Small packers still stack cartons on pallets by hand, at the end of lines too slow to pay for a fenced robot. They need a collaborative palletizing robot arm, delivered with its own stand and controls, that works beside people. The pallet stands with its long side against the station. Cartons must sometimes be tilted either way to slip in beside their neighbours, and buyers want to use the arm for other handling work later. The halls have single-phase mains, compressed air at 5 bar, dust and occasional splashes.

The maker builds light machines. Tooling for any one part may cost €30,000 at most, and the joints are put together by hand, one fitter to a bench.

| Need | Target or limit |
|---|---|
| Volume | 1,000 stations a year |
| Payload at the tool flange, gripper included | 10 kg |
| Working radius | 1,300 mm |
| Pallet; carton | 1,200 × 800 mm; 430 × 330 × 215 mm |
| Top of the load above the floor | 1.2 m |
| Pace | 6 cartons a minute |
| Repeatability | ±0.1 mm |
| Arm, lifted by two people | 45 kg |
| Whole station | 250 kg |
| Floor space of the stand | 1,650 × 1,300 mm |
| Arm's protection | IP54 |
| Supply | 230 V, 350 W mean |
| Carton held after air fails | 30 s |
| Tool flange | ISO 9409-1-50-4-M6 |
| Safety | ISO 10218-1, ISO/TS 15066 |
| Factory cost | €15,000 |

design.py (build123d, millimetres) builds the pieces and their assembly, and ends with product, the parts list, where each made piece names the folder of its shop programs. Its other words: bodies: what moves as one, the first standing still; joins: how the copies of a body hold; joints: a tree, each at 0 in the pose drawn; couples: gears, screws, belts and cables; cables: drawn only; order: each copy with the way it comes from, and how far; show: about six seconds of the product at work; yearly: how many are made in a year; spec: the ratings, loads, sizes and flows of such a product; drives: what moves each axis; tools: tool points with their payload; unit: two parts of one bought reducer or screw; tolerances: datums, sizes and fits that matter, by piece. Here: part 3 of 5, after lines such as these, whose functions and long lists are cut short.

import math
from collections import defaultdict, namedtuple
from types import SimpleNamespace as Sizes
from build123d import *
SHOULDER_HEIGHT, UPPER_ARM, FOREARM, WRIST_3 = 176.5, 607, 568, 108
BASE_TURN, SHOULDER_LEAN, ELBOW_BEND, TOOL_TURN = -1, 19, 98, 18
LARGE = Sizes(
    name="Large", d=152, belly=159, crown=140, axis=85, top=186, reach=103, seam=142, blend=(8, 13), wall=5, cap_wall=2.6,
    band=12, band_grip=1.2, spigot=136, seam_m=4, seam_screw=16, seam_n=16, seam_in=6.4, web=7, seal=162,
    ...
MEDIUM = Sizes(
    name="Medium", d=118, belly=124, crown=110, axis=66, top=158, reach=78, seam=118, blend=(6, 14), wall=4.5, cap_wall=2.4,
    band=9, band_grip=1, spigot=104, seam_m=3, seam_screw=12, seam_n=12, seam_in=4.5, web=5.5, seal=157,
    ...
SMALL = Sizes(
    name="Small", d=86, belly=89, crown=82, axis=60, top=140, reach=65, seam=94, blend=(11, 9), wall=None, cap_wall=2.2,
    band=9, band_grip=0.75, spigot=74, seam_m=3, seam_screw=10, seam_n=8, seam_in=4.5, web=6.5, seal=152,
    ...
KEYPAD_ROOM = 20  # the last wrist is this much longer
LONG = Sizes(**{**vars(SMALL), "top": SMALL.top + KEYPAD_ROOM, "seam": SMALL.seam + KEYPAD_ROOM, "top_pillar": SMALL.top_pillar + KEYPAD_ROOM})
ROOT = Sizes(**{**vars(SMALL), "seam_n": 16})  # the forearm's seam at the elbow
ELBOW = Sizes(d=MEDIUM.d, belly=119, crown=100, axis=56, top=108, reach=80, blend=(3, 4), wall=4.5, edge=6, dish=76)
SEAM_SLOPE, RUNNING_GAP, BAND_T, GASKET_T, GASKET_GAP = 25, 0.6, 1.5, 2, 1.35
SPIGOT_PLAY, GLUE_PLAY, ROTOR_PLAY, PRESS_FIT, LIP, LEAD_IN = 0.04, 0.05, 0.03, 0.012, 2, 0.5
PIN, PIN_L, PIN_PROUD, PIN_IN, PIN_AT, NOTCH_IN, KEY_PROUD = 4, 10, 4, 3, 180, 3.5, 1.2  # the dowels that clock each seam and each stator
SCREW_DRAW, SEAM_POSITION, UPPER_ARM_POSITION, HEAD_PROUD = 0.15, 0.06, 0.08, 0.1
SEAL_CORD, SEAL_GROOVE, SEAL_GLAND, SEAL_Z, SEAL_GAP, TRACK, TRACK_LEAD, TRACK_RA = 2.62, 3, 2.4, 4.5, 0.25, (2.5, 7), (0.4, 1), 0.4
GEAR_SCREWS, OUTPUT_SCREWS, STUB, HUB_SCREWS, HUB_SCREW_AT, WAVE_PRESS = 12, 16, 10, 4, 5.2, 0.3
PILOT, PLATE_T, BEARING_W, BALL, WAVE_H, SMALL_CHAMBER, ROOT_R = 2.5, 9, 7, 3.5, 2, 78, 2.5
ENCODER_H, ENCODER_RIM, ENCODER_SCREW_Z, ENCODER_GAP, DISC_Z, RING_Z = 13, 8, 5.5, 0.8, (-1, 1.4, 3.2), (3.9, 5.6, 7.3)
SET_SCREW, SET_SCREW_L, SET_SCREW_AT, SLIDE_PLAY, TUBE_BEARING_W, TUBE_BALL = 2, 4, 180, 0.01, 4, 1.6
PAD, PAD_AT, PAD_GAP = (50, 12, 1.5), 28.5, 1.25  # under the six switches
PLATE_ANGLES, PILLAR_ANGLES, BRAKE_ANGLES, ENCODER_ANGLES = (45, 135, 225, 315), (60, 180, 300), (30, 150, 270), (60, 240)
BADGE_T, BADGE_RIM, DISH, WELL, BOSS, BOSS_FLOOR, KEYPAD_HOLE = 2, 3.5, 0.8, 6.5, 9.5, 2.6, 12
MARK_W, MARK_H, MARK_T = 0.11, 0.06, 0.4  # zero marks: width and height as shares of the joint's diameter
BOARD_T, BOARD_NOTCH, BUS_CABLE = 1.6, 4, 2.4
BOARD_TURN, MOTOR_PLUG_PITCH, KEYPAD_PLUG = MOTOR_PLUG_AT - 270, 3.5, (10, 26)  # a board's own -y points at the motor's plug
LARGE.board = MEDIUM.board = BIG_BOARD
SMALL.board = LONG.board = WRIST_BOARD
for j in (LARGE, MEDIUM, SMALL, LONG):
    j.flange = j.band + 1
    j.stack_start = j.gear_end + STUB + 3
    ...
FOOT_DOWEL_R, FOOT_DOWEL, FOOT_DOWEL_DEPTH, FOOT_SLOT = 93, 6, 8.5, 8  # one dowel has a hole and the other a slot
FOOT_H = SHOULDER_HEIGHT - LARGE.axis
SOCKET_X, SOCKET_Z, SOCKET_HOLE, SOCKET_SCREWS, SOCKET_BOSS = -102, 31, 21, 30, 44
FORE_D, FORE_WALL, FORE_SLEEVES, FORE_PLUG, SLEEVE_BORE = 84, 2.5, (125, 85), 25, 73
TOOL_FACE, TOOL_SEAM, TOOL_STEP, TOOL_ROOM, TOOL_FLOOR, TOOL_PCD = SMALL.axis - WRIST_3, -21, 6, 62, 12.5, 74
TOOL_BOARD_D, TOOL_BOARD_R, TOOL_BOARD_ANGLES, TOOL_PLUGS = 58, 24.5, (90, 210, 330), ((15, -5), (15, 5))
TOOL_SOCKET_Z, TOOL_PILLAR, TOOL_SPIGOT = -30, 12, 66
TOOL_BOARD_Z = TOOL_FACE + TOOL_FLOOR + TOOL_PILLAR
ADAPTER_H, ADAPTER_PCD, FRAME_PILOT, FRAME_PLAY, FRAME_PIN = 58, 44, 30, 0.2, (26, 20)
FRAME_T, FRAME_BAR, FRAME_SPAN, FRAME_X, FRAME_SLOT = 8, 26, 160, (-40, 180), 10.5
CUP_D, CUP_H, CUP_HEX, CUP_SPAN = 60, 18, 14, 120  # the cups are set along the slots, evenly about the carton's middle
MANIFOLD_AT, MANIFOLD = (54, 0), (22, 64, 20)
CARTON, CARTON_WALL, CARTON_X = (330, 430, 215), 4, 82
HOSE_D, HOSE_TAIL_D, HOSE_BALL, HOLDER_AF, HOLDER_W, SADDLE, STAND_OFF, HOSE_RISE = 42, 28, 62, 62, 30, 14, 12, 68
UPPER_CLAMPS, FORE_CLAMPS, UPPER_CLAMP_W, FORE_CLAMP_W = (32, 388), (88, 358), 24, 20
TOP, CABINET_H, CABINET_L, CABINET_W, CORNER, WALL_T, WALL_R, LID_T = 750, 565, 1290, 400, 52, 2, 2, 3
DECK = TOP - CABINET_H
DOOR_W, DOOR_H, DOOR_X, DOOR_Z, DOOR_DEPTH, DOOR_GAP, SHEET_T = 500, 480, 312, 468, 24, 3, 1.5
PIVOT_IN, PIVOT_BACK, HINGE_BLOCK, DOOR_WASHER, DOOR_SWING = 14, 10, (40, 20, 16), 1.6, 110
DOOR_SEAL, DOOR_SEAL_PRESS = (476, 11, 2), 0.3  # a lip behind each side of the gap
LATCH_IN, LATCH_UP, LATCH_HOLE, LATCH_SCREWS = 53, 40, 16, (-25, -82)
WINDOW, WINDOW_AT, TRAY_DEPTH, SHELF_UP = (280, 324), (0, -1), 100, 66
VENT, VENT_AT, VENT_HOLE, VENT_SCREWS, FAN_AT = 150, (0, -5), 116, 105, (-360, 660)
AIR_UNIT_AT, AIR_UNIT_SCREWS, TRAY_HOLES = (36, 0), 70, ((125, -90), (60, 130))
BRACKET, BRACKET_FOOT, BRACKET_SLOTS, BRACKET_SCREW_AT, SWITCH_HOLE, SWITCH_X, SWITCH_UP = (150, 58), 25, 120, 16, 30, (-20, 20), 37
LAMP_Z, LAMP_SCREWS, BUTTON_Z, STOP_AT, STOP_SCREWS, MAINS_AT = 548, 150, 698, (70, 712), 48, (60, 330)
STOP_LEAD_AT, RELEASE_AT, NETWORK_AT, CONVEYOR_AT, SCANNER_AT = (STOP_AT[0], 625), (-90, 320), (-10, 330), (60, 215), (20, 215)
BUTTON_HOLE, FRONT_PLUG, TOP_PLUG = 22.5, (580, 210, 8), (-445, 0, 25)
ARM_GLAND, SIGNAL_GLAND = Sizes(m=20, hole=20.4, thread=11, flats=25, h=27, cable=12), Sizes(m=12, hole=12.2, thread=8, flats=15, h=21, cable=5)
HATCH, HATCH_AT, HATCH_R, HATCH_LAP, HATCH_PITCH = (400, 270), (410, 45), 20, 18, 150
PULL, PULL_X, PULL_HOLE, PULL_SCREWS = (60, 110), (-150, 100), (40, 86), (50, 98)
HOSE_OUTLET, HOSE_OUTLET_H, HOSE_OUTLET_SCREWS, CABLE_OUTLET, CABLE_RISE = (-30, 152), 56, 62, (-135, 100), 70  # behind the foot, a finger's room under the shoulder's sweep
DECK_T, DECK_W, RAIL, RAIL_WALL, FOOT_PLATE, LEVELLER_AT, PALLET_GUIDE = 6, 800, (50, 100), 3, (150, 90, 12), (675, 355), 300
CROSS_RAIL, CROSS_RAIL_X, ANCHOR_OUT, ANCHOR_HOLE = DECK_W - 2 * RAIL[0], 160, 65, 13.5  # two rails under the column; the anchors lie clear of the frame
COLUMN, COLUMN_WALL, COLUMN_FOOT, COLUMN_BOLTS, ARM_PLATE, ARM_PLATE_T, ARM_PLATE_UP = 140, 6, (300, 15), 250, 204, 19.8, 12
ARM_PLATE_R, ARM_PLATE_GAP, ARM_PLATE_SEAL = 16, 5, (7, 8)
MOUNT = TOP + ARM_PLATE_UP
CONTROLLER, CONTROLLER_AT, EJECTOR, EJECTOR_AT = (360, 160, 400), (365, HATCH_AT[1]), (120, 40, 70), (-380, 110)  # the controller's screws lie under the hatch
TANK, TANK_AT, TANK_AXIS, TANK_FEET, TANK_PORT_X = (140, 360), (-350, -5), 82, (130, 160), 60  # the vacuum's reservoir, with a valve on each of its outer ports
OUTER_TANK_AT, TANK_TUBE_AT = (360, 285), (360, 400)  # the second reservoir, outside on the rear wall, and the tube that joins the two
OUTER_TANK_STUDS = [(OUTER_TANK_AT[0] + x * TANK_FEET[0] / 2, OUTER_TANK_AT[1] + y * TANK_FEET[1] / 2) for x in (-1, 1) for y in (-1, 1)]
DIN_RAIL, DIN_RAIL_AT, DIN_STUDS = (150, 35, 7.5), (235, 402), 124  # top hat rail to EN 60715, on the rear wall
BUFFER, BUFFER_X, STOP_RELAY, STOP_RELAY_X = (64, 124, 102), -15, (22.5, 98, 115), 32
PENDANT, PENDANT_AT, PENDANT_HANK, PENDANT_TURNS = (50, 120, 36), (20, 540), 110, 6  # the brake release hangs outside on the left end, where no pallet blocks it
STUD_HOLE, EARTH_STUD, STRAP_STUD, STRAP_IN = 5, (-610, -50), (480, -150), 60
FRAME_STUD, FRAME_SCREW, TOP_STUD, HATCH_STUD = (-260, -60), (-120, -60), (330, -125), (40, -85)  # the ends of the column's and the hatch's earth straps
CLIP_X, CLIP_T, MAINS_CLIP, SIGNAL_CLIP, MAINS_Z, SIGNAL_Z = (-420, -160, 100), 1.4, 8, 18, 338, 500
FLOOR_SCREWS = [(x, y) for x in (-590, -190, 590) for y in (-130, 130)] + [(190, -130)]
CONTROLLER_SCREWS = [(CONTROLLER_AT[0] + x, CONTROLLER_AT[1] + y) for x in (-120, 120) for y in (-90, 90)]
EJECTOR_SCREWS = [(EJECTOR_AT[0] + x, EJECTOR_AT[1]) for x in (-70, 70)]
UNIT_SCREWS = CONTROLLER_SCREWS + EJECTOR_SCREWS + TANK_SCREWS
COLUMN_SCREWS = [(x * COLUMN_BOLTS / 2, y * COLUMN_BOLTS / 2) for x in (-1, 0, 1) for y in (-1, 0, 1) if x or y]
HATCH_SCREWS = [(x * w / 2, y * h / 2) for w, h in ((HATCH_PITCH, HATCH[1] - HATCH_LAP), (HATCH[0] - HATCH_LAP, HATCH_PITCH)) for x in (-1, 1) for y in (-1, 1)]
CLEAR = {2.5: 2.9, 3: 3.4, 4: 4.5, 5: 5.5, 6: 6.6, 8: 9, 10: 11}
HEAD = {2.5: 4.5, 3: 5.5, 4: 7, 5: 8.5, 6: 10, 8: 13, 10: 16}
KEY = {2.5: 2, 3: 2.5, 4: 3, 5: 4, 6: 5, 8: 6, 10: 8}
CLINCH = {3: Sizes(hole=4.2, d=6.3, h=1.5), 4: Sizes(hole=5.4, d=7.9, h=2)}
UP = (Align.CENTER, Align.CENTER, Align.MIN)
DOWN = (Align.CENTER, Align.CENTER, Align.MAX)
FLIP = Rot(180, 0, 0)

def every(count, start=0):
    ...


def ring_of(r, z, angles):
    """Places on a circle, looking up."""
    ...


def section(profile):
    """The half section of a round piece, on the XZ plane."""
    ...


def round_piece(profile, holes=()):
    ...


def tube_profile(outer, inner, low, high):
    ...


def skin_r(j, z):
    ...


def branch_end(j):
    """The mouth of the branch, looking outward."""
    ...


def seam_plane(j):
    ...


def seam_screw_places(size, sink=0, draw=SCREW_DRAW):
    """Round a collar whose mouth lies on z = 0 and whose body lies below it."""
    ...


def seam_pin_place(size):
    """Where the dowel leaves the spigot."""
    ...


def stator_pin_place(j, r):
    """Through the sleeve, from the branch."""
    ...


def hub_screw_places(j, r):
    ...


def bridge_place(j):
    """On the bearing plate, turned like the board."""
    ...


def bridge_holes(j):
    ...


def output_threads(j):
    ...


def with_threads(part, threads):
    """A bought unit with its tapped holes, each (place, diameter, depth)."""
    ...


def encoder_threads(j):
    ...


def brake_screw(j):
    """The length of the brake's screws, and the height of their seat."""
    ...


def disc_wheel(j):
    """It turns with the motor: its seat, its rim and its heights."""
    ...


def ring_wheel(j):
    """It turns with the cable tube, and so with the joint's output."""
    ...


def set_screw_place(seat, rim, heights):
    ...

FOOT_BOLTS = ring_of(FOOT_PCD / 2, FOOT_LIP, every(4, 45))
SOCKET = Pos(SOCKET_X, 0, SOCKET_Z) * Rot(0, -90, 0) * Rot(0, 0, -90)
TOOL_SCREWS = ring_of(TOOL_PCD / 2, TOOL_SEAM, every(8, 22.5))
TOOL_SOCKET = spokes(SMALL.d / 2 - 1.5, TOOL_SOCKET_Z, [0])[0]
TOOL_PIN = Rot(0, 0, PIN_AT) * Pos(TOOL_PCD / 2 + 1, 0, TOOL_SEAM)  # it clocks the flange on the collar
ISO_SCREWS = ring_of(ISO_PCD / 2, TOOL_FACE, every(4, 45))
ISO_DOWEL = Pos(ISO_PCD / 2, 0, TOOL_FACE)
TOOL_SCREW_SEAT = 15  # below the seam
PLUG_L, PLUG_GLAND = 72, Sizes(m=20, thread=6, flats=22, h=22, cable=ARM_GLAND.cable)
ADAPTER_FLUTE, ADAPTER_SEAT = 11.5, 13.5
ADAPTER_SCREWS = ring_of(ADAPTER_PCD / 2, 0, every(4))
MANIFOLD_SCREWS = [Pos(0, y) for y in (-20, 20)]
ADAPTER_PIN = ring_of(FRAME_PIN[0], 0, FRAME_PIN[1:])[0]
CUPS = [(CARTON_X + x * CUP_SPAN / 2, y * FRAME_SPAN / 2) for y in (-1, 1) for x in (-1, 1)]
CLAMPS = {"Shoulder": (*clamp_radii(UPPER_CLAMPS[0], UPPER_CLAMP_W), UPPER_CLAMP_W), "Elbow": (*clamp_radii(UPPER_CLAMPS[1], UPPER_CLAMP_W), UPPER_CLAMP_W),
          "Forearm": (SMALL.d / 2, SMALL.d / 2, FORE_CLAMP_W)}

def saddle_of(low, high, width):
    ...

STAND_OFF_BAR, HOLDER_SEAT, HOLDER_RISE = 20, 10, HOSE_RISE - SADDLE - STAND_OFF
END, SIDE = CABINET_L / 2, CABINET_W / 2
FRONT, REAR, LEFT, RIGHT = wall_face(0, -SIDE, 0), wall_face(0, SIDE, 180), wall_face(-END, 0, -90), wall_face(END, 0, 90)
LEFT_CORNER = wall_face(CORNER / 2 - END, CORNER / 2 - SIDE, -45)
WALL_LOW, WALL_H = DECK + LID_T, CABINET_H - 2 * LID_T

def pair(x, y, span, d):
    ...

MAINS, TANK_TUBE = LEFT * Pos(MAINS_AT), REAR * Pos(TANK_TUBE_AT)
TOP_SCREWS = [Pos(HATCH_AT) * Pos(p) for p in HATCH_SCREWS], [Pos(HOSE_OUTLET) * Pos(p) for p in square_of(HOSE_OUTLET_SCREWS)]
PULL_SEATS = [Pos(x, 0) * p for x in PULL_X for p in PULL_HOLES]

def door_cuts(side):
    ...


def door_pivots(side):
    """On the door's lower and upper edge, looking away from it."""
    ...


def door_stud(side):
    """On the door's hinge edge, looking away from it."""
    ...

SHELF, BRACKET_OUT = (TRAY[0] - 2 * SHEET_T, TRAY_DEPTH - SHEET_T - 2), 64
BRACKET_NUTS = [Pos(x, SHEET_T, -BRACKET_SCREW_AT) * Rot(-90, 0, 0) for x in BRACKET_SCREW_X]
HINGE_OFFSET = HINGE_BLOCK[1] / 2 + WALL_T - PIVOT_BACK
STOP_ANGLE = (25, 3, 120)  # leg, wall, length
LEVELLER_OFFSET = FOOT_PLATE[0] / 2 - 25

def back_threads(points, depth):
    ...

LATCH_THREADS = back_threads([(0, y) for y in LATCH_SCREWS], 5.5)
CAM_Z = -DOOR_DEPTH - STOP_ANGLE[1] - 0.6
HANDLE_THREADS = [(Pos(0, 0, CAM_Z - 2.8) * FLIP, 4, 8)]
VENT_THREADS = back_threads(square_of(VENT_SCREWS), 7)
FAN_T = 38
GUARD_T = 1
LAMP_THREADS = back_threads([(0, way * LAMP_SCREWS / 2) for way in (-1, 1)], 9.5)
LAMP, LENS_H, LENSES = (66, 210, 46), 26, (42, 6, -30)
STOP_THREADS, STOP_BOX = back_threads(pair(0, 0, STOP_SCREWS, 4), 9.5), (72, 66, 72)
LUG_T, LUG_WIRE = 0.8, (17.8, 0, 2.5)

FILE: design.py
def make_gland_stopper():
    r = SIGNAL_GLAND.cable / 2 + 0.12
    return round_piece([(0, -12), (r, -12, LEAD_IN), (r, 0), (4, 0), (4, 2, LEAD_IN), (0, 2)])


def make_hole_plug(hole, panel):
    r = hole / 2
    return round_piece([(0, 0), (r - 1.5, 0), (r - 1.5, -panel - 2), (r - 0.5, -panel - 2), (r + 0.7, -panel), (r, -panel), (r, 0), (r + 2, 0), (r + 2, 1.5, 0.8), (0, 1.5)])


def make_earth_lug():
    with BuildPart() as lug:
        with BuildSketch():
            Circle(4.75)
            Rectangle(9, 3.4, align=(Align.MIN, Align.CENTER))
            Circle(2.65, mode=Mode.SUBTRACT)
        extrude(amount=LUG_T)
        with Locations(LUG_WIRE):
            Cylinder(2.45, 10.5, rotation=(0, 90, 0), align=DOWN)
    return lug.part


def clip_reach(d):
    """From the screw to the cable, which runs along y."""
    return d / 2 + 9, 0, d / 2 + CLIP_T


def make_p_clip(d):
    with BuildPart() as clip:
        with BuildSketch(Plane.XZ):
            with Locations((-6, 0)):
                Rectangle(clip_reach(d)[0] + 6, 2 * CLIP_T, align=Align.MIN)
            with Locations(clip_reach(d)[::2]):
                Circle(d / 2 + CLIP_T - 0.1)
                Circle(d / 2, mode=Mode.SUBTRACT)
        extrude(amount=6, both=True)
        Hole(2.65)
    return clip.part


def footed(size, feet, screws):
    with BuildPart() as unit:
        Box(*size, align=UP)
        fillet(unit.edges().filter_by(Axis.Z), 4)
        Box(*feet, 3, align=UP)
        with Locations(*screws):
            Hole(CLEAR[6] / 2)
    return unit.part


def make_controller():
    return footed(CONTROLLER, (CONTROLLER[0] - 20, CONTROLLER[1] + 40), [Vector(p) - Vector(CONTROLLER_AT) for p in CONTROLLER_SCREWS])


def make_vacuum_generator():
    return footed(EJECTOR, (EJECTOR[0] + 40, EJECTOR[1] - 10), [Vector(p) - Vector(EJECTOR_AT) for p in EJECTOR_SCREWS])


DIN_WEB = 1


def make_din_rail():
    length, width, height = DIN_RAIL
    with BuildPart() as rail:
        with BuildSketch(Plane.YZ):
            with Locations((0, height)):
                Rectangle(width, DIN_WEB, align=(Align.CENTER, Align.MAX))
            Rectangle(width - 8, height, align=(Align.CENTER, Align.MIN))
            with Locations((0, DIN_WEB)):
                Rectangle(width - 10, height, align=(Align.CENTER, Align.MIN), mode=Mode.SUBTRACT)
        extrude(amount=length / 2, both=True)
        with GridLocations(DIN_STUDS, 0, 2, 1):
            Hole(CLEAR[5] / 2)
    return rail.part


def make_rail_unit(size):
    """Its back lies on the rail at z = 0, and its two clips snap under the rail's edges."""
    edge, barb = DIN_RAIL[1] / 2, 0.6
    with BuildPart() as unit:
        with BuildSketch(Plane.YZ):
            Polygon((edge, 0), (edge, -DIN_WEB), (edge - barb, -DIN_WEB), (edge + 0.4, -4), (edge + 1.2, -4), (edge + 1.2, 0), align=None)
            mirror(about=Plane.YZ)
        extrude(amount=size[0] / 2 - 2, both=True)
        Box(*size, align=UP)
        chamfer(unit.edges().group_by(Axis.Z)[-1], 2)
    return unit.part


def make_release_pendant():
    with BuildPart() as pendant:
        Box(*PENDANT, align=UP)
        fillet(pendant.edges().filter_by(Axis.Z), 8)
        with Locations((0, 28, PENDANT[2])):  # the key switch
            Cylinder(14, 6, align=UP)
            Box(3, 18, 20, align=UP)
        with Locations((0, -22, PENDANT[2])):  # the button, sunk in its shroud
            Cylinder(17, 16, align=UP)
            Cylinder(14, 16, align=UP, mode=Mode.SUBTRACT)
            Cylinder(11, 8, align=UP)
    return pendant.part


AIR_THREADS, AIR_AXIS, AIR_PITCH, AIR_HALF, VALVE_L, AIR_PORT = back_threads(pair(0, 0, AIR_UNIT_SCREWS, 4), 8), 42, 49, 69, 62, 13.2
AIR_PORTS = [(Pos(way * AIR_HALF, 0, AIR_AXIS) * Rot(0, way * 90, 0), AIR_PORT, 12) for way in (-1, 1)]
AIR_SEATS = [*((Pos(x * AIR_PITCH, -14, AIR_AXIS) * Rot(90, 0, 0), 22, 8) for x in (-1, 1)), (Pos(0, 0, AIR_AXIS + 20), 10, 8)]  # of the two bowls and the gauge


TANK_PORTS = [(Pos(way * TANK_PORT_X, 0, TANK_AXIS + TANK[0] / 2 + 10), AIR_PORT, 12) for way in (-1, 1)]
TANK_LINK = [(Pos(0, 0, TANK_AXIS + TANK[0] / 2 + 10), AIR_PORT, 12)]  # the port that joins it to the other reservoir
CHECK_VALVE_H, VACUUM_VALVE, VALVE_NECK, SENSE_PORT_X = 40, (56, 26, 48), 8, -16


def make_vacuum_reservoir(ports):
    (d, length), wall = TANK, 1.2
    with BuildPart() as tank:
        with Locations(*(at for at, _, _ in ports)):
            Cylinder(11, 15, align=DOWN)
        with GridLocations(TANK_FEET[0], 0, 2, 1):
            Box(24, TANK_FEET[1] + 20, 3, align=UP)
            Box(2, d * 0.7, TANK_AXIS, align=UP)
            with GridLocations(0, TANK_FEET[1], 1, 2):
                Hole(CLEAR[6] / 2)
        for less, mode in ((0, Mode.ADD), (wall, Mode.SUBTRACT)):
            with BuildSketch(Plane.XY.offset(TANK_AXIS)):
                RectangleRounded(length - 2 * less, d - 2 * less, 40 - less)
                split(bisect_by=Plane.XZ)
            revolve(axis=Axis((0, 0, TANK_AXIS), (1, 0, 0)), mode=mode)
    return with_threads(tank.part, ports)


def make_check_valve():
    with BuildPart() as valve:
        revolve(section([(3, -10), (AIR_PORT / 2, -10), (AIR_PORT / 2, 0), (8, 0), (8, CHECK_VALVE_H, 1), (4.05, CHECK_VALVE_H), (4.05, CHECK_VALVE_H - 16), (3, CHECK_VALVE_H - 16)]), Axis.Z)
        with BuildSketch():
            RegularPolygon(8.5, 6, major_radius=False)
            Circle(3, mode=Mode.SUBTRACT)
        extrude(amount=12)
    return valve.part


def make_vacuum_valve():
    with BuildPart() as valve:
        revolve(section(tube_profile(AIR_PORT, 6, -10, 0)), Axis.Z)
        with BuildSketch():
            RegularPolygon(8.5, 6, major_radius=False)
        extrude(amount=VALVE_NECK)
        with Locations((0, 0, VALVE_NECK)):
            Box(*VACUUM_VALVE, align=UP)
        Hole(3)
        with Locations((0, 0, VALVE_NECK + VACUUM_VALVE[2])):  # the tube to the cups, and the one to their switch
            Hole(4.05, 16)
            with Locations((SENSE_PORT_X, 0)):
                Hole(1.55, 10)
    return valve.part


def make_air_unit():
    with BuildPart() as unit:
        Box(AIR_UNIT_SCREWS + 16, 20, AIR_AXIS, align=UP)
        with Locations((0, 0, AIR_AXIS)):
            Box(2 * AIR_HALF, 20, 26)
            with GridLocations(AIR_PITCH, 0, 3, 1):
                Box(40, 28, 40)
            Cylinder(19, 28, rotation=(90, 0, 0), align=UP)
            Cylinder(14, 56, rotation=(90, 0, 0), align=UP)  # the regulator's knob
            with Locations((AIR_PITCH, 0, 0)):
                Cylinder(12, 32, rotation=(-90, 0, 0), align=UP)
            Cylinder(3.5, 2 * AIR_HALF, rotation=(0, 90, 0), mode=Mode.SUBTRACT)
    return with_threads(unit.part, AIR_THREADS + AIR_PORTS + AIR_SEATS)


def make_air_bowl():
    return round_piece([(0, -7), (11, -7), (11, 0), (17, 0), (17, 12), (14, 12), (14, 60, 6), (4, 60), (4, 76), (0, 76)])


def make_air_gauge():
    with BuildPart() as gauge:
        revolve(section([(0, -7), (5, -7), (5, 0), (20, 0), (20, 20, 1), (17.5, 20), (17.5, 18), (0, 18)]), Axis.Z)
        with Locations(*ring_of(14.5, 18, range(-45, 226, 27))):
            Box(4, 0.6, 0.6, mode=Mode.SUBTRACT)
        with Locations(Pos(0, 0, 18) * Rot(0, 0, 135) * Pos(4, 0)):
            Box(20, 1.2, 1.6)
    return gauge.part


def make_slide_valve():
    return round_piece([(3.5, -10), (AIR_PORT / 2, -10), (AIR_PORT / 2, 0), (12.5, 0, 1.5), (12.5, 36, 1.5), (8.5, 36), (8.5, VALVE_L), (AIR_PORT / 2, VALVE_L), (AIR_PORT / 2, VALVE_L - 12), (3.5, VALVE_L - 12)])


def make_pressure_switch():
    with BuildPart() as switch:
        Box(34, 34, 7, align=UP)
        with BuildSketch():
            RectangleRounded(SWITCH_HOLE, SWITCH_HOLE, 2)
        extrude(amount=-22)
        with Locations((0, 4, 7)):
            Box(25, 15, 2, mode=Mode.SUBTRACT)
        with Locations(*((x, -10, 7) for x in (-9, 0, 9))):
            Cylinder(2.5, 2)
    return switch.part


def make_grommet(hole, bore, flange, panel):
    with BuildPart() as grommet:
        with Locations((0, 0, 1), (0, 0, -panel - 1)):
            Cylinder(flange / 2, 2)
        fillet(grommet.edges(), 0.8)
        Cylinder(hole / 2, panel, align=DOWN)
        Hole(bore / 2)
        fillet(grommet.edges().filter_by(GeomType.CIRCLE).filter_by(lambda e: abs(e.radius - bore / 2) < 0.01), 0.4)
    return grommet.part


# ================================================================ fasteners
def screw(m, length, head, top, socket):
    with BuildPart() as piece:
        revolve(section([(0, -length), (m / 2, -length, 0.12 * m), *head, (0, top)]), Axis.Z)
        with BuildSketch(Plane.XY.offset(top)):
            RegularPolygon(socket / 2, 6, major_radius=False)
        extrude(amount=-0.45 * m, mode=Mode.SUBTRACT)
    return piece.part


def make_cap_screw(m, length):
    return screw(m, length, [(m / 2, 0), (HEAD[m] / 2, 0), (HEAD[m] / 2, m, 0.1 * m)], m, KEY[m])


def make_countersunk_screw(m, length):
    return screw(m, length, [(m / 2, -0.62 * m), (1.12 * m, 0)], 0, KEY[m] - 0.5)


def make_button_screw(m, length):
    return screw(m, length, [(m / 2, 0), (0.95 * m, 0), (0.95 * m, 0.08 * m), (0.75 * m, 0.35 * m), (0.4 * m, 0.55 * m)], 0.55 * m, KEY[m] - 0.5)


def make_set_screw(m, length):
    return screw(m, length, [(m / 2, 0)], 0, 0.45 * m)


def make_pivot_screw():
    return screw(5, 9.5, [(2.5, 0), (3, 0), (3, 10), (5, 10), (5, 14.5, 0.5)], 14.5, 3)


def make_nut(m, flats, height):
    with BuildPart() as nut:
        with BuildSketch():
            RegularPolygon(flats / 2, 6, major_radius=False)
            Circle(m / 2, mode=Mode.SUBTRACT)
        extrude(amount=height)
    return nut.part


def make_flange_nut():
    with BuildPart() as nut:
        add(make_nut(5, 8, 5))
        revolve(section([(2.5, 0), (5.9, 0), (5.9, 1), (3.9, 1.8), (2.5, 1.8)]), Axis.Z)
    return nut.part


def make_clinch_nut(m):
    nut = CLINCH[m]
    return round_piece([(m / 2, -0.9), (nut.hole / 2, -0.9), (nut.hole / 2, 0), (nut.d / 2, 0), (nut.d / 2, nut.h), (m / 2, nut.h)])


def make_clinch_stud():
    return round_piece([(0, 0), (2.5, 0), (2.5, 10, 0.6), (0, 10)])


def make_dowel(d, length):
    return round_piece([(0, 0), (d / 2, 0, d / 10), (d / 2, length, d / 10), (0, length)])


def make_door_washer():
    return round_piece(tube_profile(12, 6.4, 0, DOOR_WASHER))


# ================================================================ where the links stand
def module_on(branch_of):
    """The place of a joint whose branch sits on the output flange at the origin."""
    return branch_end(branch_of).inverse()


FOOT = Pos(0, 0, MOUNT)
J1 = FOOT * Pos(0, 0, FOOT_H) * Rot(0, 0, BASE_TURN - 90)
J2 = J1 * branch_end(LARGE) * Rot(0, 0, 180 - SHOULDER_LEAN)
UPPER = J2 * branch_end(LARGE)
J3 = J2 * Pos(UPPER_ARM, 0, LARGE.axis - MEDIUM.axis) * Rot(0, 0, 180)
ELBOW_AT = J3 * Rot(0, 0, 180 - ELBOW_BEND) * FLIP
FORE = ELBOW_AT * branch_end(ELBOW)
J4 = ELBOW_AT * Pos(FOREARM, 0, ELBOW.axis - SMALL.axis) * Rot(0, 0, 180)
WRIST_PITCH = SHOULDER_LEAN + ELBOW_BEND - 90  # what keeps the second wrist axis level
J5 = J4 * Rot(0, 0, 180 - WRIST_PITCH) * module_on(SMALL)
J6 = J5 * Rot(0, 0, 90) * module_on(LONG)
TOOL = Pos(J6.position) * Rot(0, 0, TOOL_TURN)
FRAME = TOOL * Pos(0, 0, TOOL_FACE - ADAPTER_H - FRAME_T)

# at: the housing; out: the output flange; sense: -1 where the housing turns about a flange that stays; range: either side of the axis's zero
AXES = [Sizes(name="base", size=LARGE, housing="Large", at=J1, out=FOOT * Pos(0, 0, FOOT_H), body="shoulder", driven="cabinet", sense=-1, range=(-270 - BASE_TURN, 450 - BASE_TURN)),
        Sizes(name="shoulder", size=LARGE, housing="Large", at=J2, out=J1 * branch_end(LARGE), body="upper arm", driven="shoulder", sense=-1, range=(SHOULDER_LEAN - 360, SHOULDER_LEAN + 360)),
        Sizes(name="elbow", size=MEDIUM, housing="Medium", at=J3, out=ELBOW_AT * FLIP, body="upper arm", driven="forearm", sense=1, range=(ELBOW_BEND - 160, ELBOW_BEND + 160)),
        Sizes(name="wrist 1", size=SMALL, housing="Small", at=J4, out=J5 * branch_end(SMALL), body="forearm", driven="wrist 1", sense=1, range=(WRIST_PITCH - 360, WRIST_PITCH + 360)),
        Sizes(name="wrist 2", size=SMALL, housing="Small", at=J5, out=J6 * branch_end(LONG), body="wrist 1", driven="wrist 2", sense=1, range=(-450, 270)),
        Sizes(name="wrist 3", size=LONG, housing="Long", at=J6, out=TOOL, body="wrist 2", driven="tool", sense=1, range=(BASE_TURN - TOOL_TURN - 360, BASE_TURN - TOOL_TURN + 360))]

# ================================================================ the order of assembly, which also places every copy
places, bodies, joins, benches = defaultdict(list), defaultdict(list, cabinet=[]), [], [[]]


def numbers(v):
    return [round(c, 4) for c in v]


def point(at, *local):
    return (at * Pos(*local)).position


def heading(at, *local):
    return point(at, *(local or (0, 0, 1))) - at.position


def copy(name, at, body):
    places[name].append(at)
    bodies[body].append(f"{name}-{len(places[name])}")
    return bodies[body][-1]


def step(names, way, travel, **more):
    benches[-1].append({"put": list(names), **({"from": numbers(way), "travel": travel} if way else {}), **more})
    return names


def put(name, at, body, way=None, travel=40, to=None, by=None, **more):
    """One copy, in a step of its own; it comes down the z of its place unless a way is given."""
    new = step([copy(name, at, body)], (way or heading(at)) if benches[-1] and not more else None, travel, **more)[0]
    joins.extend([new, other, by] for other in ([to] if isinstance(to, str) else to or []))
    return new


def drive_in(name, seats, body, travel=30):
    """Screws, pins or nuts; those that come from one side share a step."""
    sides = defaultdict(list)
    for at in seats:
        sides[tuple(numbers(heading(at)))].append(copy(name, at, body))
    return [new for way, names in sides.items() for new in step(names, way, travel)]


def lock_in(name, *seats):
    return drive_in(name + ", thread lock", *seats)


def start_group():
    benches.append([])


def fit_group(name, way, travel, **more):
    steps = benches.pop()
    benches[-1].append({"group": name, "steps": steps})
    step(["@" + name], way if len(benches[-1]) > 1 else None, travel, **more)


ABOVE, BELOW, AHEAD = Vector(0, 0, 1), Vector(0, 0, -1), Vector(0, -1, 0)


def reach_in(name, seats, body, lift, way_out):
    """Inside the cabinet: each copy has a way from its seat to an opening."""
    for at in seats:
        start = at.position + heading(at) * lift
        stops = [at.position, start, *map(Vector, way_out(*start))]
        put(name, at, body, path=[numbers(b - a) for a, b in zip(stops, stops[1:]) if (b - a).length > 0.01])
    return bodies[body][-len(seats):]


def by_door(x, y, z):
    middle, level = math.copysign(DOOR_X, x), min(max(z, DOOR_Z - DOOR_H / 2 + 90), DOOR_Z + DOOR_H / 2 - 70)
    return [(x, y, level), (x, -100, level), (middle, -100, level), (middle, -DECK_W, level)]


def by_hatch(x, y, z):
    """Between the doors and the column."""
    return [(x, -122, z), (HATCH_AT[0], -122, z), (HATCH_AT[0], -60, z), (HATCH_AT[0], -60, TOP + 100)]


def build_stand():
    rail_z = DECK - DECK_T - RAIL[1] / 2
    start_group()
    rails = []
    for turn, name, reach in ((0, "Long rail", DECK_W), (90, "End rail", CABINET_L), (180, "Long rail", DECK_W), (270, "End rail", CABINET_L)):
        rails.append(put(name, Rot(0, 0, turn) * Pos(0, (RAIL[0] - reach) / 2, rail_z), "cabinet", ABOVE, 120, rails[-1:] + rails[:1] * (turn == 270), "weld"))
    across = [put("Cross rail", Pos(side * CROSS_RAIL_X, 0, rail_z) * Rot(0, 0, 90), "cabinet", ABOVE, 120, rails[::2], "weld") for side in (-1, 1)]
    tip = Pos(END - RAIL[0] / 2, -DECK_W / 2 - PALLET_GUIDE, rail_z)
    guide = put("Pallet guide", tip * Pos(0, PALLET_GUIDE / 2) * Rot(0, 0, 90), "cabinet", AHEAD, 30, rails[0], "weld")
    put("Deck", Pos(0, 0, DECK - DECK_T), "cabinet", to=rails + across, by="weld")
    corners = [Pos(x * LEVELLER_AT[0], y * LEVELLER_AT[1], rail_z - RAIL[1] / 2) * Rot(0, 0, 90 - 90 * x) for x in (-1, 1) for y in (-1, 1)]
    for k, at in enumerate(corners):
        put("Outrigger", at * Pos(-LEVELLER_OFFSET, 0, -FOOT_PLATE[2]), "cabinet", BELOW, 30, [rails[3 if k < 2 else 1], rails[2 * (k % 2)]], "weld")
    put("Tube plug", tip * Rot(90, 0, 0), "cabinet", to=guide, by="press")
    step([copy("Leveller", Pos(at.position.X, at.position.Y) * Rot(0, 0, 180 * (at.position.Y < 0)), "cabinet") for at in corners], BELOW, 80)
    drive_in("Nut M16", corners, "cabinet", 60)
    fit_group("underframe", ABOVE, 100)

    start_group()
    base = put("Column base", Pos(0, 0, DECK), "cabinet")
    tube = put("Column", Pos(0, 0, DECK + COLUMN_FOOT[1]), "cabinet", to=base, by="weld")
    put("Arm plate", Pos(0, 0, MOUNT - ARM_PLATE_T), "cabinet", to=tube, by="weld")
    fit_group("column", ABOVE, 60)
    drive_in("Cap screw M8x25", [Pos(*p, DECK + COLUMN_FOOT[1]) for p in COLUMN_SCREWS], "cabinet")


def door_at(side):
    return FRONT * Pos(side * DOOR_X, DOOR_Z)


def hinge_seats(side):
    """On the hinge blocks, looking at the door; the upper one leaves it a millimetre of play."""
    return [door_at(side) * p * Pos(0, 0, DOOR_WASHER + play) * FLIP for p, play in zip(door_pivots(side), (0, 1))]


def clinch(sheet, name, seats, body, side=1):
    """Nuts or studs that are pressed into a sheet, all from one side."""
    joins.extend([new, sheet, "press"] for new in step([copy(name, at, body) for at in seats], heading(seats[0]) * side, 15))


def clinch_studs(sheet, thickness, seats, body):
    clinch(sheet, "Clinch stud", [at * Pos(0, 0, -thickness) for at in seats], body, -1)


def door_seal_places(side):
    """Inside the wall, round the door's opening; the upper and the lower strip end at the hinge blocks."""
    (length, width, _), wall_back = DOOR_SEAL, door_at(side) * Pos(0, 0, -WALL_T)
    out, along = width / 2 - DOOR_SEAL_PRESS, side * (DOOR_W / 2 - PIVOT_IN - (HINGE_BLOCK[0] + length + 1) / 2)
    return [wall_back * at * FLIP for way in (-1, 1) for at in (Pos(along, way * (DOOR_H / 2 + out)), Pos(way * (DOOR_W / 2 + out), 0) * Rot(0, 0, 90))]


HATCH_PLACE = Pos(*HATCH_AT, TOP + GASKET_GAP)
POWER_BUTTON, TANK_PLACE = LEFT_CORNER * Pos(0, BUTTON_Z), Pos(*TANK_AT, WALL_LOW)
CHECK_VALVE_PLACE, VACUUM_VALVE_PLACE = (TANK_PLACE * at for at, _, _ in TANK_PORTS)
OUTER_TANK = REAR * Pos(OUTER_TANK_AT)
TANK_ELBOWS = [tank * TANK_LINK[0][0] * Rot(0, 0, 90) for tank in (TANK_PLACE, OUTER_TANK)]
DIN_PLACE = REAR * Pos(*DIN_RAIL_AT, -WALL_T) * Rot(0, 180, 0)
BUFFER_PLACE, STOP_RELAY_PLACE = (DIN_PLACE * Pos(x, 0, DIN_RAIL[2]) for x in (BUFFER_X, STOP_RELAY_X))
PENDANT_PLACE = LEFT * Pos(PENDANT_AT)
RELEASE, NETWORK, CONVEYOR, SCANNER = LEFT * Pos(RELEASE_AT), LEFT * Pos(NETWORK_AT), RIGHT * Pos(CONVEYOR_AT), RIGHT * Pos(SCANNER_AT)
# Where studs leave their sheet, each looking along its x to its wire or clip. The earth studs are masked for the powder
MAINS_EARTH = Pos(*EARTH_STUD, WALL_LOW)
FLOOR_EARTHS = {side: Pos(side * STRAP_STUD[0], STRAP_STUD[1], WALL_LOW) * Rot(0, 0, 90) for side in (-1, 1)}
FRAME_EARTHS = Pos(*FRAME_STUD, WALL_LOW), Pos(*FRAME_SCREW, DECK + COLUMN_FOOT[1]) * Rot(0, 0, 180)
HATCH_EARTHS = Pos(*TOP_STUD, TOP - LID_T) * Rot(0, 0, 90) * FLIP, HATCH_PLACE * Pos(HATCH_STUD) * Rot(0, 0, 90) * FLIP
DOOR_EARTHS = {side: door_at(side) * door_stud(side) * FLIP * Pos(0, 0, SHEET_T) for side in (-1, 1)}
CLIPS = {z: [REAR * Pos(-x, z, -WALL_T) * Rot(0, 0, -90) * FLIP for x in CLIP_X] for z in (MAINS_Z, SIGNAL_Z)}


def build_cabinet():
    start_group()
    floor = put("Cabinet floor", Pos(0, 0, DECK), "cabinet")
    earths = [MAINS_EARTH, FRAME_EARTHS[0], *FLOOR_EARTHS.values()]
    clinch_studs(floor, LID_T, earths, "cabinet")
    front = put("Front wall", Pos(), "cabinet", to=floor, by="weld")
    for side in (-1, 1):
        for seat, turn in zip(hinge_seats(side), (0, 180)):
            put("Hinge block", Pos(seat.position) * Rot(0, turn, 0) * Pos(0, HINGE_OFFSET, -HINGE_BLOCK[2]), "cabinet", -AHEAD, 30, front, "weld")
        corner = (side * (DOOR_X - DOOR_W / 2 - 15), DOOR_DEPTH + STOP_ANGLE[1] - SIDE, DOOR_Z + LATCH_UP + side * STOP_ANGLE[2] / 2)
        put("Door stop", Plane(corner, (side, 0, 0), (0, 0, -side)).location, "cabinet", -AHEAD, 30, front, "weld")
    rear = put("Rear wall", Pos(), "cabinet", -AHEAD, 40, [floor, front], "weld")
    din_studs = [DIN_PLACE * Pos(x, y) for x, y, _ in pair(0, 0, DIN_STUDS, 5)]
    clinch_studs(rear, WALL_T, CLIPS[MAINS_Z] + CLIPS[SIGNAL_Z] + din_studs, "cabinet")
    tank_studs = [REAR * Pos(p) for p in OUTER_TANK_STUDS]
    clinch_studs(rear, WALL_T, tank_studs, "cabinet")
    start_group()
    top = put("Cabinet top", Pos(0, 0, TOP - LID_T), "cabinet", to=[front, rear], by="weld")
    clinch(top, "Clinch nut M4", [p * Pos(0, 0, TOP - LID_T) * FLIP for row in TOP_SCREWS for p in row], "cabinet")
    earths.append(HATCH_EARTHS[0])
    clinch_studs(top, LID_T, earths[-1:], "cabinet")
    fit_group("cabinet top", ABOVE, 40)
    for name, z in (("Mains clip", MAINS_Z), ("Signal clip", SIGNAL_Z)):
        reach_in(name, CLIPS[z], "cabinet", 30, by_door)
        reach_in("Flange nut", [p * Pos(0, 0, 2 * CLIP_T) for p in CLIPS[z]], "cabinet", 30, by_door)
    din_rail, = reach_in("DIN rail", [DIN_PLACE], "cabinet", 30, by_door)
    reach_in("Flange nut", [p * Pos(0, 0, DIN_WEB) for p in din_studs], "cabinet", 30, by_door)
    reach_in("Earth lug", earths, "cabinet", 30, by_door)
    reach_in("Flange nut", [p * Pos(0, 0, LUG_T) for p in earths], "cabinet", 30, by_door)
    behind = lambda at, threads, t=WALL_T: [at * p * Pos(0, 0, t) for p, _, _ in threads]
    vent = REAR * Pos(FAN_AT)
    put("Filter grille", vent, "cabinet")
    reach_in("Fan", [vent * Pos(0, 0, -WALL_T) * FLIP], "cabinet", 30, by_door)
    reach_in("Fan guard", [vent * Pos(0, 0, -WALL_T - FAN_T) * FLIP], "cabinet", 30, by_door)
    reach_in("Cap screw M4x45", behind(vent, VENT_THREADS, WALL_T + FAN_T + GUARD_T), "cabinet", 50, by_door)
    lamp = LEFT_CORNER * Pos(0, LAMP_Z)
    step([copy("Signal lamp", lamp, "cabinet"), *(copy(f"{colour} lens", lamp * Pos(0, y), "cabinet") for colour, y in zip(("Green", "Amber", "Red"), LENSES))], heading(lamp), 30)
    stop = LEFT * Pos(STOP_AT)
    step([copy("Stop box", stop, "cabinet"), copy("Emergency stop button", stop * Pos(0, 0, STOP_BOX[2]), "cabinet")], heading(stop), 30)
    reach_in("Button screw M4x10", behind(lamp, LAMP_THREADS) + behind(stop, STOP_THREADS), "cabinet", 40, by_door)
    put("Wall grommet", LEFT * Pos(STOP_LEAD_AT), "cabinet")
    put("Power button", POWER_BUTTON, "cabinet")
    reach_in("Button nut", [POWER_BUTTON * Pos(0, 0, -WALL_T) * FLIP], "cabinet", 60, by_door)
    *_, spare = drive_in("Signal gland", (RELEASE, NETWORK, CONVEYOR, SCANNER), "cabinet")
    reach_in("Signal gland nut", [at * Pos(0, 0, -WALL_T) * FLIP for at in (RELEASE, NETWORK, CONVEYOR, SCANNER)], "cabinet", 60, by_door)
    put("Gland stopper", SCANNER * Pos(0, 0, SIGNAL_GLAND.h), "cabinet", to=spare, by="press")
    put("Front hole plug", FRONT * Pos(FRONT_PLUG[:2]), "cabinet")
    put("Top hole plug", Pos(*TOP_PLUG[:2], TOP), "cabinet")
    drive_in("Wall gland", (MAINS, TANK_TUBE), "cabinet")
    reach_in("Gland nut", [at * Pos(0, 0, -WALL_T) * FLIP for at in (MAINS, TANK_TUBE)], "cabinet", 60, by_door)
    put("Cable gland", Pos(*CABLE_OUTLET, TOP), "cabinet")
    reach_in("Gland nut", [Pos(*CABLE_OUTLET, TOP - LID_T) * FLIP], "cabinet", 30, by_door)
    for side in (-1, 1):
        strips = reach_in("Door seal", door_seal_places(side), "cabinet", 10, lambda x, y, z: [(side * DOOR_X, y, DOOR_Z), (side * DOOR_X, -DECK_W, DOOR_Z)])
        joins.extend([strip, front, "glue"] for strip in strips)
    fit_group("cabinet", ABOVE, 600)

    put("Arm plate seal", Pos(0, 0, TOP - ARM_PLATE_SEAL[1]), "cabinet", to="Arm plate-1", by="glue")
    reach_in("Earth lug", FRAME_EARTHS[1:], "cabinet", 30, by_door)
    reach_in("Cap screw M5x10", [FRAME_EARTHS[1] * Pos(0, 0, LUG_T)], "cabinet", 30, by_door)
    reach_in("Cap screw M6x12", [Pos(*p, WALL_LOW) for p in FLOOR_SCREWS], "cabinet", 30, by_door)
    put("Controller", Pos(*CONTROLLER_AT, WALL_LOW), "cabinet", path=[[0, 0, 60], [0, -420, 0]])
    put("Vacuum generator", Pos(*EJECTOR_AT, WALL_LOW), "cabinet", path=[[0, 0, 60], [0, -420, 0]])
    start_group()
    put("Vacuum reservoir", TANK_PLACE, "cabinet")
    put("Check valve", CHECK_VALVE_PLACE, "cabinet", travel=15)
    put("Vacuum valve", VACUUM_VALVE_PLACE, "cabinet", travel=15)
    drive_in("Air elbow", TANK_ELBOWS[:1], "cabinet", 15)
    fit_group("reservoir", None, 0, path=[[0, 0, 60], [0, -420, 0]])
    reach_in("Cap screw M6x16", [Pos(*p, WALL_LOW + 3) for p in UNIT_SCREWS], "cabinet", CONTROLLER[2] + 30, by_door)
    start_group()
    put("Outer reservoir", OUTER_TANK, "cabinet")
    drive_in("Air elbow", TANK_ELBOWS[1:], "cabinet", 15)
    fit_group("outer reservoir", -AHEAD, 30)
    drive_in("Flange nut", [at * Pos(0, 0, 3) for at in tank_studs], "cabinet", 160)
    for name, at in (("Buffer module", BUFFER_PLACE), ("Stop relay", STOP_RELAY_PLACE)):
        put(name, at, "cabinet", to=din_rail, by="snap", path=[[0, -10, 0], [0, 0, 120], [0, -600, 0]])
    put("Release pendant", PENDANT_PLACE, "cabinet", to=front, by="magnet")
    put("Hose outlet", Pos(*HOSE_OUTLET, TOP), "cabinet")
    drive_in("Button screw M4x10", [p * Pos(0, 0, TOP + 4) for p in TOP_SCREWS[1]], "cabinet", 120)

    for side, name in ((-1, "left"), (1, "right")):
        at, body = door_at(side), name + " door"
        start_group()
        door = put(name.capitalize() + " door", at, body)
        clinch_studs(door, SHEET_T, [DOOR_EARTHS[side]], body)
        if side < 0:
            build_air_tray(door, body)
        else:
            put("Filter grille", at * Pos(VENT_AT), body)
            drive_in("Button screw M4x6", behind(at * Pos(VENT_AT), VENT_THREADS, SHEET_T), body)
        put("Earth lug", DOOR_EARTHS[side], body)
        put("Flange nut", DOOR_EARTHS[side] * Pos(0, 0, LUG_T), body)
        latch = at * Pos(door_cuts(side)[0][:2])
        step([copy("Latch plate", latch, body), copy("Latch handle", latch, name + " latch")], AHEAD, 40)
        drive_in("Button screw M4x6", behind(latch, LATCH_THREADS, SHEET_T), body)
        put("Latch cam", latch * Rot(0, 0, 90 + 90 * side) * Pos(0, 0, CAM_Z) * FLIP, name + " latch")
        drive_in("Button screw M4x6", behind(latch, HANDLE_THREADS, 0.2), name + " latch")
        # The cam is hooked behind its stop, and the hinge side swung in
        fit_group(body, None, 0, turn={"at": numbers(point(at, -side * DOOR_W / 2, 0, -DOOR_DEPTH)), "axis": [0, 0, -side], "angle": 3.3}, path=[[side * 13, -0.75, 0], [0, -130, 0]])
        for seat in hinge_seats(side):
            put("Door washer", seat, "cabinet", AHEAD, 30)
        reach_in("Pivot screw, thread lock", hinge_seats(side), "cabinet", 28, by_hatch)  # they are tightened with the door swung open

    put("Hatch seal", Pos(*HATCH_AT, TOP), "cabinet", to=top, by="glue")
    start_group()
    hatch = put("Hatch", HATCH_PLACE, "cabinet")
    clinch(hatch, "Clinch nut M3", [HATCH_PLACE * p * FLIP for p in PULL_SEATS], "cabinet")
    clinch_studs(hatch, WALL_T, HATCH_EARTHS[1:], "cabinet")
    step([copy("Flush pull", HATCH_PLACE * Pos(x, 0, WALL_T), "cabinet") for x in PULL_X], ABOVE, 30)
    drive_in("Button screw M3x6", [HATCH_PLACE * p * Pos(0, 0, WALL_T + 2) for p in PULL_SEATS], "cabinet")
    put("Earth lug", HATCH_EARTHS[1], "cabinet")
    put("Flange nut", HATCH_EARTHS[1] * Pos(0, 0, LUG_T), "cabinet")
    fit_group("hatch", ABOVE, 30)
    drive_in("Button screw M4x10", [HATCH_PLACE * Pos(*p, WALL_T) for p in HATCH_SCREWS], "cabinet")


TRAY_FLOOR = door_at(-1) * Pos(*WINDOW_AT, -TRAY_DEPTH)
AIR_UNIT = TRAY_FLOOR * Pos(AIR_UNIT_AT)
BRACKET_AT = TRAY_FLOOR * Pos(0, SHELF_UP + SHEET_T, BRACKET_OUT + SHEET_T)
AIR_ELBOWS = [AIR_UNIT * AIR_PORTS[0][0] * Pos(0, 0, VALVE_L) * Rot(0, 0, -90), AIR_UNIT * AIR_PORTS[1][0] * Rot(0, 0, -90)]


def build_air_tray(door, body):
    start_group()
    tray = put("Air tray", TRAY_FLOOR * Pos(0, 0, -SHEET_T) * Rot(0, 180, 0), body)
    put("Air shelf", TRAY_FLOOR * Pos(0, SHELF_UP) * Rot(-90, 0, 0), body, AHEAD, 110, tray, "weld")
    fit_group("air tray", -AHEAD, 30)
    joins.append([tray, door, "weld"])
    start_group()
    bracket = BRACKET_AT * Pos(0, 0, -SHEET_T) * Rot(0, 180, 0)
    clinch(put("Switch bracket", bracket, body), "Clinch nut M3", [bracket * p for p in BRACKET_NUTS], body)
    fit_group("switch bracket", AHEAD, 70)
    drive_in("Button screw M3x6", [bracket * p * Pos(0, 0, -2 * SHEET_T) * FLIP for p in BRACKET_NUTS], body)
    start_group()
    put("Air unit", AIR_UNIT, body)
    for name, (seat, _, _) in zip(("Filter bowl", "Oiler bowl", "Air gauge", "Slide valve"), AIR_SEATS + AIR_PORTS):
        put(name, AIR_UNIT * seat, body, travel=15)
    drive_in("Air elbow", AIR_ELBOWS, body, 15)
    fit_group("air unit", AHEAD, 120)
    drive_in("Button screw M4x8", [AIR_UNIT * p * Pos(0, 0, SHEET_T) for p, _, _ in AIR_THREADS], body)
    for x in SWITCH_X:
        put("Pressure switch", BRACKET_AT * Pos(x, SWITCH_UP), body, travel=70, to="Switch bracket-1", by="clamp")  # by its panel clip
    for p in TRAY_HOLES:
        put("Tray grommet", TRAY_FLOOR * Pos(p), body, -AHEAD, 20)


def press_pin(at, body, host):
    """A dowel that stands out of the face at that place."""
    put(f"Dowel {PIN}x{PIN_L}", at * Pos(0, 0, PIN_PROUD - PIN_L), body, to=host, by="press")


def build_joint(a):
    j, n, at, rotor = a.size, a.size.name, a.at, a.name + " rotor"
    back, front = heading(at), -heading(at)
    start_group()
    a.shell = put(a.housing + " housing", at, a.body)
    press_pin(at * stator_pin_place(j, j.stator / 2 - KEY_PROUD + PIN_L - PIN_PROUD), a.body, a.shell)  # its inner end keys the stator
    a.stator, _ = step([copy(n + " stator", at, a.body), copy(n + " windings", at, a.body)], front, j.sleeve + 10)
    joins.append([a.stator, a.shell, "glue"])
    start_group()
    _, a.output, a.input = step([copy(n + " reducer case", at, a.body), copy(n + " reducer output", a.out, a.driven), copy(n + " wave generator", at, rotor)], None, 0)
    shaft = put(n + " motor shaft", at, rotor, travel=15)
    lock_in("Countersunk screw M3x8", [at * p for p in hub_screw_places(j, j.hub / 2)], rotor, 10)
    a.rotor = put(n + " rotor", at, rotor, travel=90, to=shaft, by="glue")
    fit_group(a.name + " gear", front, j.encoder_top + 10)
    lock_in(f"Cap screw M{j.gear_m}x{j.gear_screw}", [at * p * FLIP for p in ring_of(j.gear_pcd / 2, j.seat - j.gear_flange, every(GEAR_SCREWS, 15))], a.body, 40)
    bearing = at * Pos(0, 0, j.sleeve - PILOT)
    inner, _ = step([copy(n + " bearing inner ring", bearing, rotor), copy(n + " bearing outer ring", bearing, a.body)], back, 90)
    joins.append([inner, shaft, "press"])
    put(n + " wave washer", bearing * Pos(0, 0, BEARING_W), a.body, travel=90)
    put(n + " bearing plate", at, a.body, travel=90)
    lock_in(f"Cap screw M{j.plate_m}x16", [at * p for p in ring_of(j.plate_pcd / 2, j.plate_top, PLATE_ANGLES)], a.body, 80)
    step([copy(n + " brake", at, a.body), copy(n + " brake disc", at, rotor)], back, 80)
    length, seat = brake_screw(j)
    lock_in(f"Cap screw M{j.brake_m}x{length}", [at * p for p in ring_of(j.brake_pcd / 2, seat, BRAKE_ANGLES)], a.body, 60)
    put(n + " joint seal", at * Pos(0, 0, SEAL_Z), a.body, in_place="opened")  # bent into its groove once the reducer is in, and greased
    start_group()
    flange = put(n + " output flange", a.out, a.driven)
    press_pin(a.out * seam_pin_place(j), a.driven, flange)
    tube = put(n + " cable tube", a.out * Pos(0, 0, -j.web), a.driven, back, 15, flange, "glue")  # the compound cures with the encoder on, whose bearing holds the tube upright
    fit_group(a.name + " flange", front, j.tube_length + 10)
    lock_in(f"Cap screw M{j.gear_m}x{j.out_screw}", [a.out * p * Pos(0, 0, j.web) for p, _, _ in output_threads(j)], a.driven, 25)
    # Nothing behind the brake is bonded: with case, ring and disc off, the brake lifts out, and the flange draws out with its tube. The drive stops if the two readings part
    for name, wheel, body in (("disc", disc_wheel(j), rotor), ("ring", ring_wheel(j), a.driven)):
        put(f"{n} encoder {name}", at, body, back, 30)
        lock_in(f"Set screw M{SET_SCREW}x{SET_SCREW_L}", [at * set_screw_place(*wheel)], body, 8)
    start_group()
    case, roof = put(n + " encoder", at, a.body), at * Pos(0, 0, j.brake_top + ENCODER_RIM)
    _, outer = step([copy(n + " tube bearing inner ring", roof, a.driven), copy(n + " tube bearing outer ring", roof, a.body)], front, 15)
    joins.append([outer, case, "press"])
    fit_group(a.name + " encoder", back, 60)
    lock_in("Cap screw M2.5x10", [at * p * Pos(0, 0, ENCODER_SCREW_Z) for p, _, _ in encoder_threads(j)], a.body, 50)
    if j.bridge:
        bridge = put(n + " heat bridge", at * bridge_place(j), a.body, travel=70)  # on thermal paste
        lock_in("Cap screw M3x10", [at * bridge_place(j) * h.at for h in bridge_holes(j)], a.body, 70)
        put("Thermal pad", at * bridge_place(j) * Pos(0, -PAD_AT, j.pillar - PAD_GAP), a.body, to=bridge, by="glue")  # tacky; the board squeezes it by a sixth
    for end in (Pos(0, 0, -j.web) * FLIP, Pos(0, 0, j.encoder_top)):
        put(n + " tube grommet", a.out * end, a.driven, travel=10, to=tube, by="press")
    pillars = lambda z: [at * p for p in ring_of(j.board.pillar_r, z, PILLAR_ANGLES)]
    drive_in(f"Pillar M3x{j.pillar}", pillars(j.plate_top), a.body, 70)
    put(j.board.name, at * Pos(0, 0, j.board_z) * Rot(0, 0, BOARD_TURN), a.body)
    drive_in(f"Pillar M3x{j.top_pillar}", pillars(j.board_z + BOARD_T), a.body)
    fit_group(a.name + " joint", *((back, 20) if a.sense < 0 else a.comes))


def close_seam(size, at, body, collar):
    """The screws and the band of a collar whose mouth is at the given place."""
    lock_in(f"Countersunk screw M{size.seam_m}x{size.seam_screw}", [at * p for p in seam_screw_places(size, -HEAD_PROUD)], body, size.seam_screw + 2)
    put(size.name + " band", at, body, to=collar, by="press", in_place="opened")  # a closed ring, stretched over the link and slid into its groove


def build_arm():
    base, shoulder, elbow, *wrists = AXES
    drive_in("Dowel 6x16", ring_of(FOOT_DOWEL_R, MOUNT - 9, (90, 270)), "cabinet")
    joins.extend([pin, "Arm plate-1", "press"] for pin in bodies["cabinet"][-2:])
    foot = put("Foot", FOOT, "cabinet")
    drive_in("Cap screw M8x30", [FOOT * p for p in FOOT_BOLTS], "cabinet", 80)
    socket, _ = step([copy(name, FOOT * SOCKET, "cabinet") for name in ("Base socket", "Socket lever")], heading(FOOT * SOCKET), 40)
    lock_in("Cap screw M3x10", [FOOT * SOCKET * Pos(x * SOCKET_SCREWS / 2, 0, 3) for x in (-1, 1)], "cabinet", 40)
    put("Base plug", FOOT * SOCKET, "cabinet", to=socket, by="press")  # its contacts grip, and the socket's lever locks it
    put("Plug gland", FOOT * SOCKET * Pos(0, 0, PLUG_L), "cabinet", travel=15)
    build_joint(base)
    close_seam(LARGE, base.out, "cabinet", foot)
    build_joint(shoulder)
    close_seam(LARGE, shoulder.out, "shoulder", base.shell)
    start_group()
    upper = put("Upper arm", UPPER, "upper arm")
    for at in (UPPER * seam_pin_place(LARGE), J3 * branch_end(MEDIUM) * seam_pin_place(MEDIUM)):
        press_pin(at, "upper arm", upper)
    fit_group("upper arm", heading(UPPER), 40)
    close_seam(LARGE, UPPER, "upper arm", shoulder.shell)
    elbow.comes = heading(UPPER), 20
    build_joint(elbow)
    close_seam(MEDIUM, J3 * branch_end(MEDIUM), "upper arm", elbow.shell)
    knee = put("Forearm elbow", ELBOW_AT, "forearm", travel=20)
    close_seam(MEDIUM, elbow.out, "forearm", knee)
    start_group()
    sleeve = put("Elbow sleeve", FORE, "forearm")
    tube = put("Forearm tube", FORE * Pos(0, 0, FORE_SLEEVES[0]), "forearm", to=sleeve, by="glue")
    far = put("Wrist sleeve", J4 * branch_end(SMALL), "forearm", heading(FORE), to=tube, by="glue")  # a fixture sets the two sleeves' dowel holes in line
    press_pin(FORE * seam_pin_place(ROOT), "forearm", sleeve)
    press_pin(J4 * branch_end(SMALL) * seam_pin_place(SMALL), "forearm", far)
    fit_group("forearm", heading(FORE), 20)
    close_seam(ROOT, FORE, "forearm", knee)
    for a in wrists:
        mouth = a.at * branch_end(a.size)
        a.comes = -heading(mouth), 20
        build_joint(a)
        close_seam(SMALL, mouth, a.body, a.shell)

    start_group()
    collar = put("Tool collar", TOOL, "tool")
    press_pin(TOOL * TOOL_PIN * FLIP, "tool", collar)
    fit_group("tool collar", BELOW, 20)
    close_seam(SMALL, TOOL, "tool", collar)
    start_group()
    put("Tool flange", TOOL, "tool")
    put("Tool socket", TOOL * TOOL_SOCKET, "tool", travel=15)
    feet = ring_of(TOOL_BOARD_R, TOOL_FACE + TOOL_FLOOR, TOOL_BOARD_ANGLES)
    drive_in(f"Pillar M3x{TOOL_PILLAR}", [TOOL * p for p in feet], "tool")
    put("Tool board", TOOL * Pos(0, 0, TOOL_BOARD_Z), "tool")
    drive_in("Button screw M3x6", [TOOL * p * Pos(0, 0, TOOL_PILLAR + BOARD_T) for p in feet], "tool")
    fit_group("tool flange", BELOW, 20)
    lock_in("Cap screw M3x20", [TOOL * p * Pos(0, 0, -TOOL_SCREW_SEAT) * FLIP for p in TOOL_SCREWS], "tool")

    for a, mate in zip(AXES, (foot, base.shell, knee, wrists[1].shell, wrists[2].shell, collar)):
        j, n = a.size, a.size.name
        put(n + " gasket", a.at * seam_plane(j).location, a.body, heading(a.at), 90, a.shell, "glue")  # self-adhesive; the cap squeezes it by a third
        lid = put(n + " cap", a.at * Pos(0, 0, KEYPAD_ROOM * (j is LONG)), a.body, travel=90)
        drive_in("Cap screw M3x8", [a.at * p for p in ring_of(j.board.pillar_r, j.boss_z + BOSS_FLOOR, PILLAR_ANGLES)], a.body, 40)
        cover = put(("Keypad" if j is LONG else n) + " badge", a.at * Pos(0, 0, j.top - BADGE_T), a.body, travel=10, to=lid, by="glue")  # on peelable tape, over the screws
        mark = MARK_TURNS[a.name]
        put(a.housing + " zero mark", a.at * Rot(0, 0, mark[0]) * Pos(0, 0, MARK_GAP), a.body, heading(a.at * Rot(0, 0, mark[0]), 1, 0, 0), 10, a.shell, "glue")
        beside = a.out * Rot(0, 0, mark[1]) * Pos(0, 0, -j.band - MARK_GAP) * FLIP
        put(MATE_MARKS[a.name], beside, a.driven, heading(beside, 1, 0, 0), 10, mate, "glue")
    # The keypad's lead is plugged into the board before the cap goes on, and is led out through cap and badge. The keypad is plugged on outside, and the slack pushed back
    put("Keypad", J6 * Pos(0, 0, LONG.top - DISH), "wrist 2", travel=15, to=cover, by="glue")
    put("Rating plate", J1, "shoulder", heading(J1, -1, 0, 0), 10, base.shell, "glue")

    for name, link, along, body, host, turn in HOSE_CLAMPS:
        at = link * Pos(0, 0, along) * Rot(0, 0, turn)
        put(name + " band clamp", at, body, to=host, by="clamp", in_place="opened")
        saddle = at * saddle_of(*CLAMPS[name])
        put("Hose stand-off", saddle, body)
        put("Hose holder", saddle * Pos(0, 0, STAND_OFF), body)
        drive_in("Cap screw M6x30", [saddle * Pos(0, 0, STAND_OFF + HOLDER_SEAT)], body, 100)

def build_gripper():
    put("Dowel 6x12", TOOL * ISO_DOWEL * Pos(0, 0, -6), "tool", BELOW, 15, "Tool flange-1", "press")
    start_group()
    adapter = put("Gripper adapter", TOOL * Pos(0, 0, TOOL_FACE), "tool")
    press_pin(FRAME * Pos(0, 0, FRAME_T) * ADAPTER_PIN * FLIP, "tool", adapter)
    fit_group("gripper adapter", BELOW, 15)
    lock_in("Cap screw M6x20", [TOOL * p * Pos(0, 0, -ADAPTER_SEAT) * FLIP for p in ISO_SCREWS], "tool", 60)
    start_group()
    put("Gripper frame", FRAME, "tool")
    for p in CUPS:
        step([copy("Cup stem", FRAME * Pos(p), "tool"), copy("Suction cup", FRAME * Pos(*p, -CUP_HEX), "tool")], BELOW, 25)
    drive_in("Nut M10x1", [FRAME * Pos(*p, FRAME_T) for p in CUPS], "tool", 15)
    drive_in("Cup elbow", CUP_ELBOWS, "tool", 10)
    put("Vacuum manifold", MANIFOLD_PLACE, "tool")
    drive_in("Cap screw M4x25", [MANIFOLD_PLACE * p * Pos(0, 0, MANIFOLD[2]) for p in MANIFOLD_SCREWS], "tool")
    fit_group("gripper", BELOW, 40)
    lock_in("Cap screw M5x16", [FRAME * p * FLIP for p in ADAPTER_SCREWS], "tool")
    put("Carton", FRAME * Pos(CARTON_X, 0, -CUP_HEX - CUP_H), "tool", BELOW, 20)


MARK_GAP = 1.5
MARK_TURNS = {"base": (-90, 270), "shoulder": (90, 270), "elbow": (90, 270), "wrist 1": (90, 270), "wrist 2": (90, 90), "wrist 3": (90, 270)}
MATE_MARKS = {"base": "Foot zero mark", "shoulder": "Large branch mark", "elbow": "Elbow zero mark", **{f"wrist {k}": "Small branch mark" for k in (1, 2, 3)}}


def mark_on(j, size, low):
    return size, skin_r(j, low), skin_r(j, low + MARK_H * size.d)


HOSE_CLAMPS = [("Shoulder", UPPER, UPPER_CLAMPS[0], "upper arm", "Upper arm-1", 90), ("Elbow", UPPER, UPPER_CLAMPS[1], "upper arm", "Upper arm-1", 90),
               ("Forearm", FORE, FORE_CLAMPS[0], "forearm", "Elbow sleeve-1", 270), ("Forearm", FORE, FORE_CLAMPS[1], "forearm", "Wrist sleeve-1", 270)]
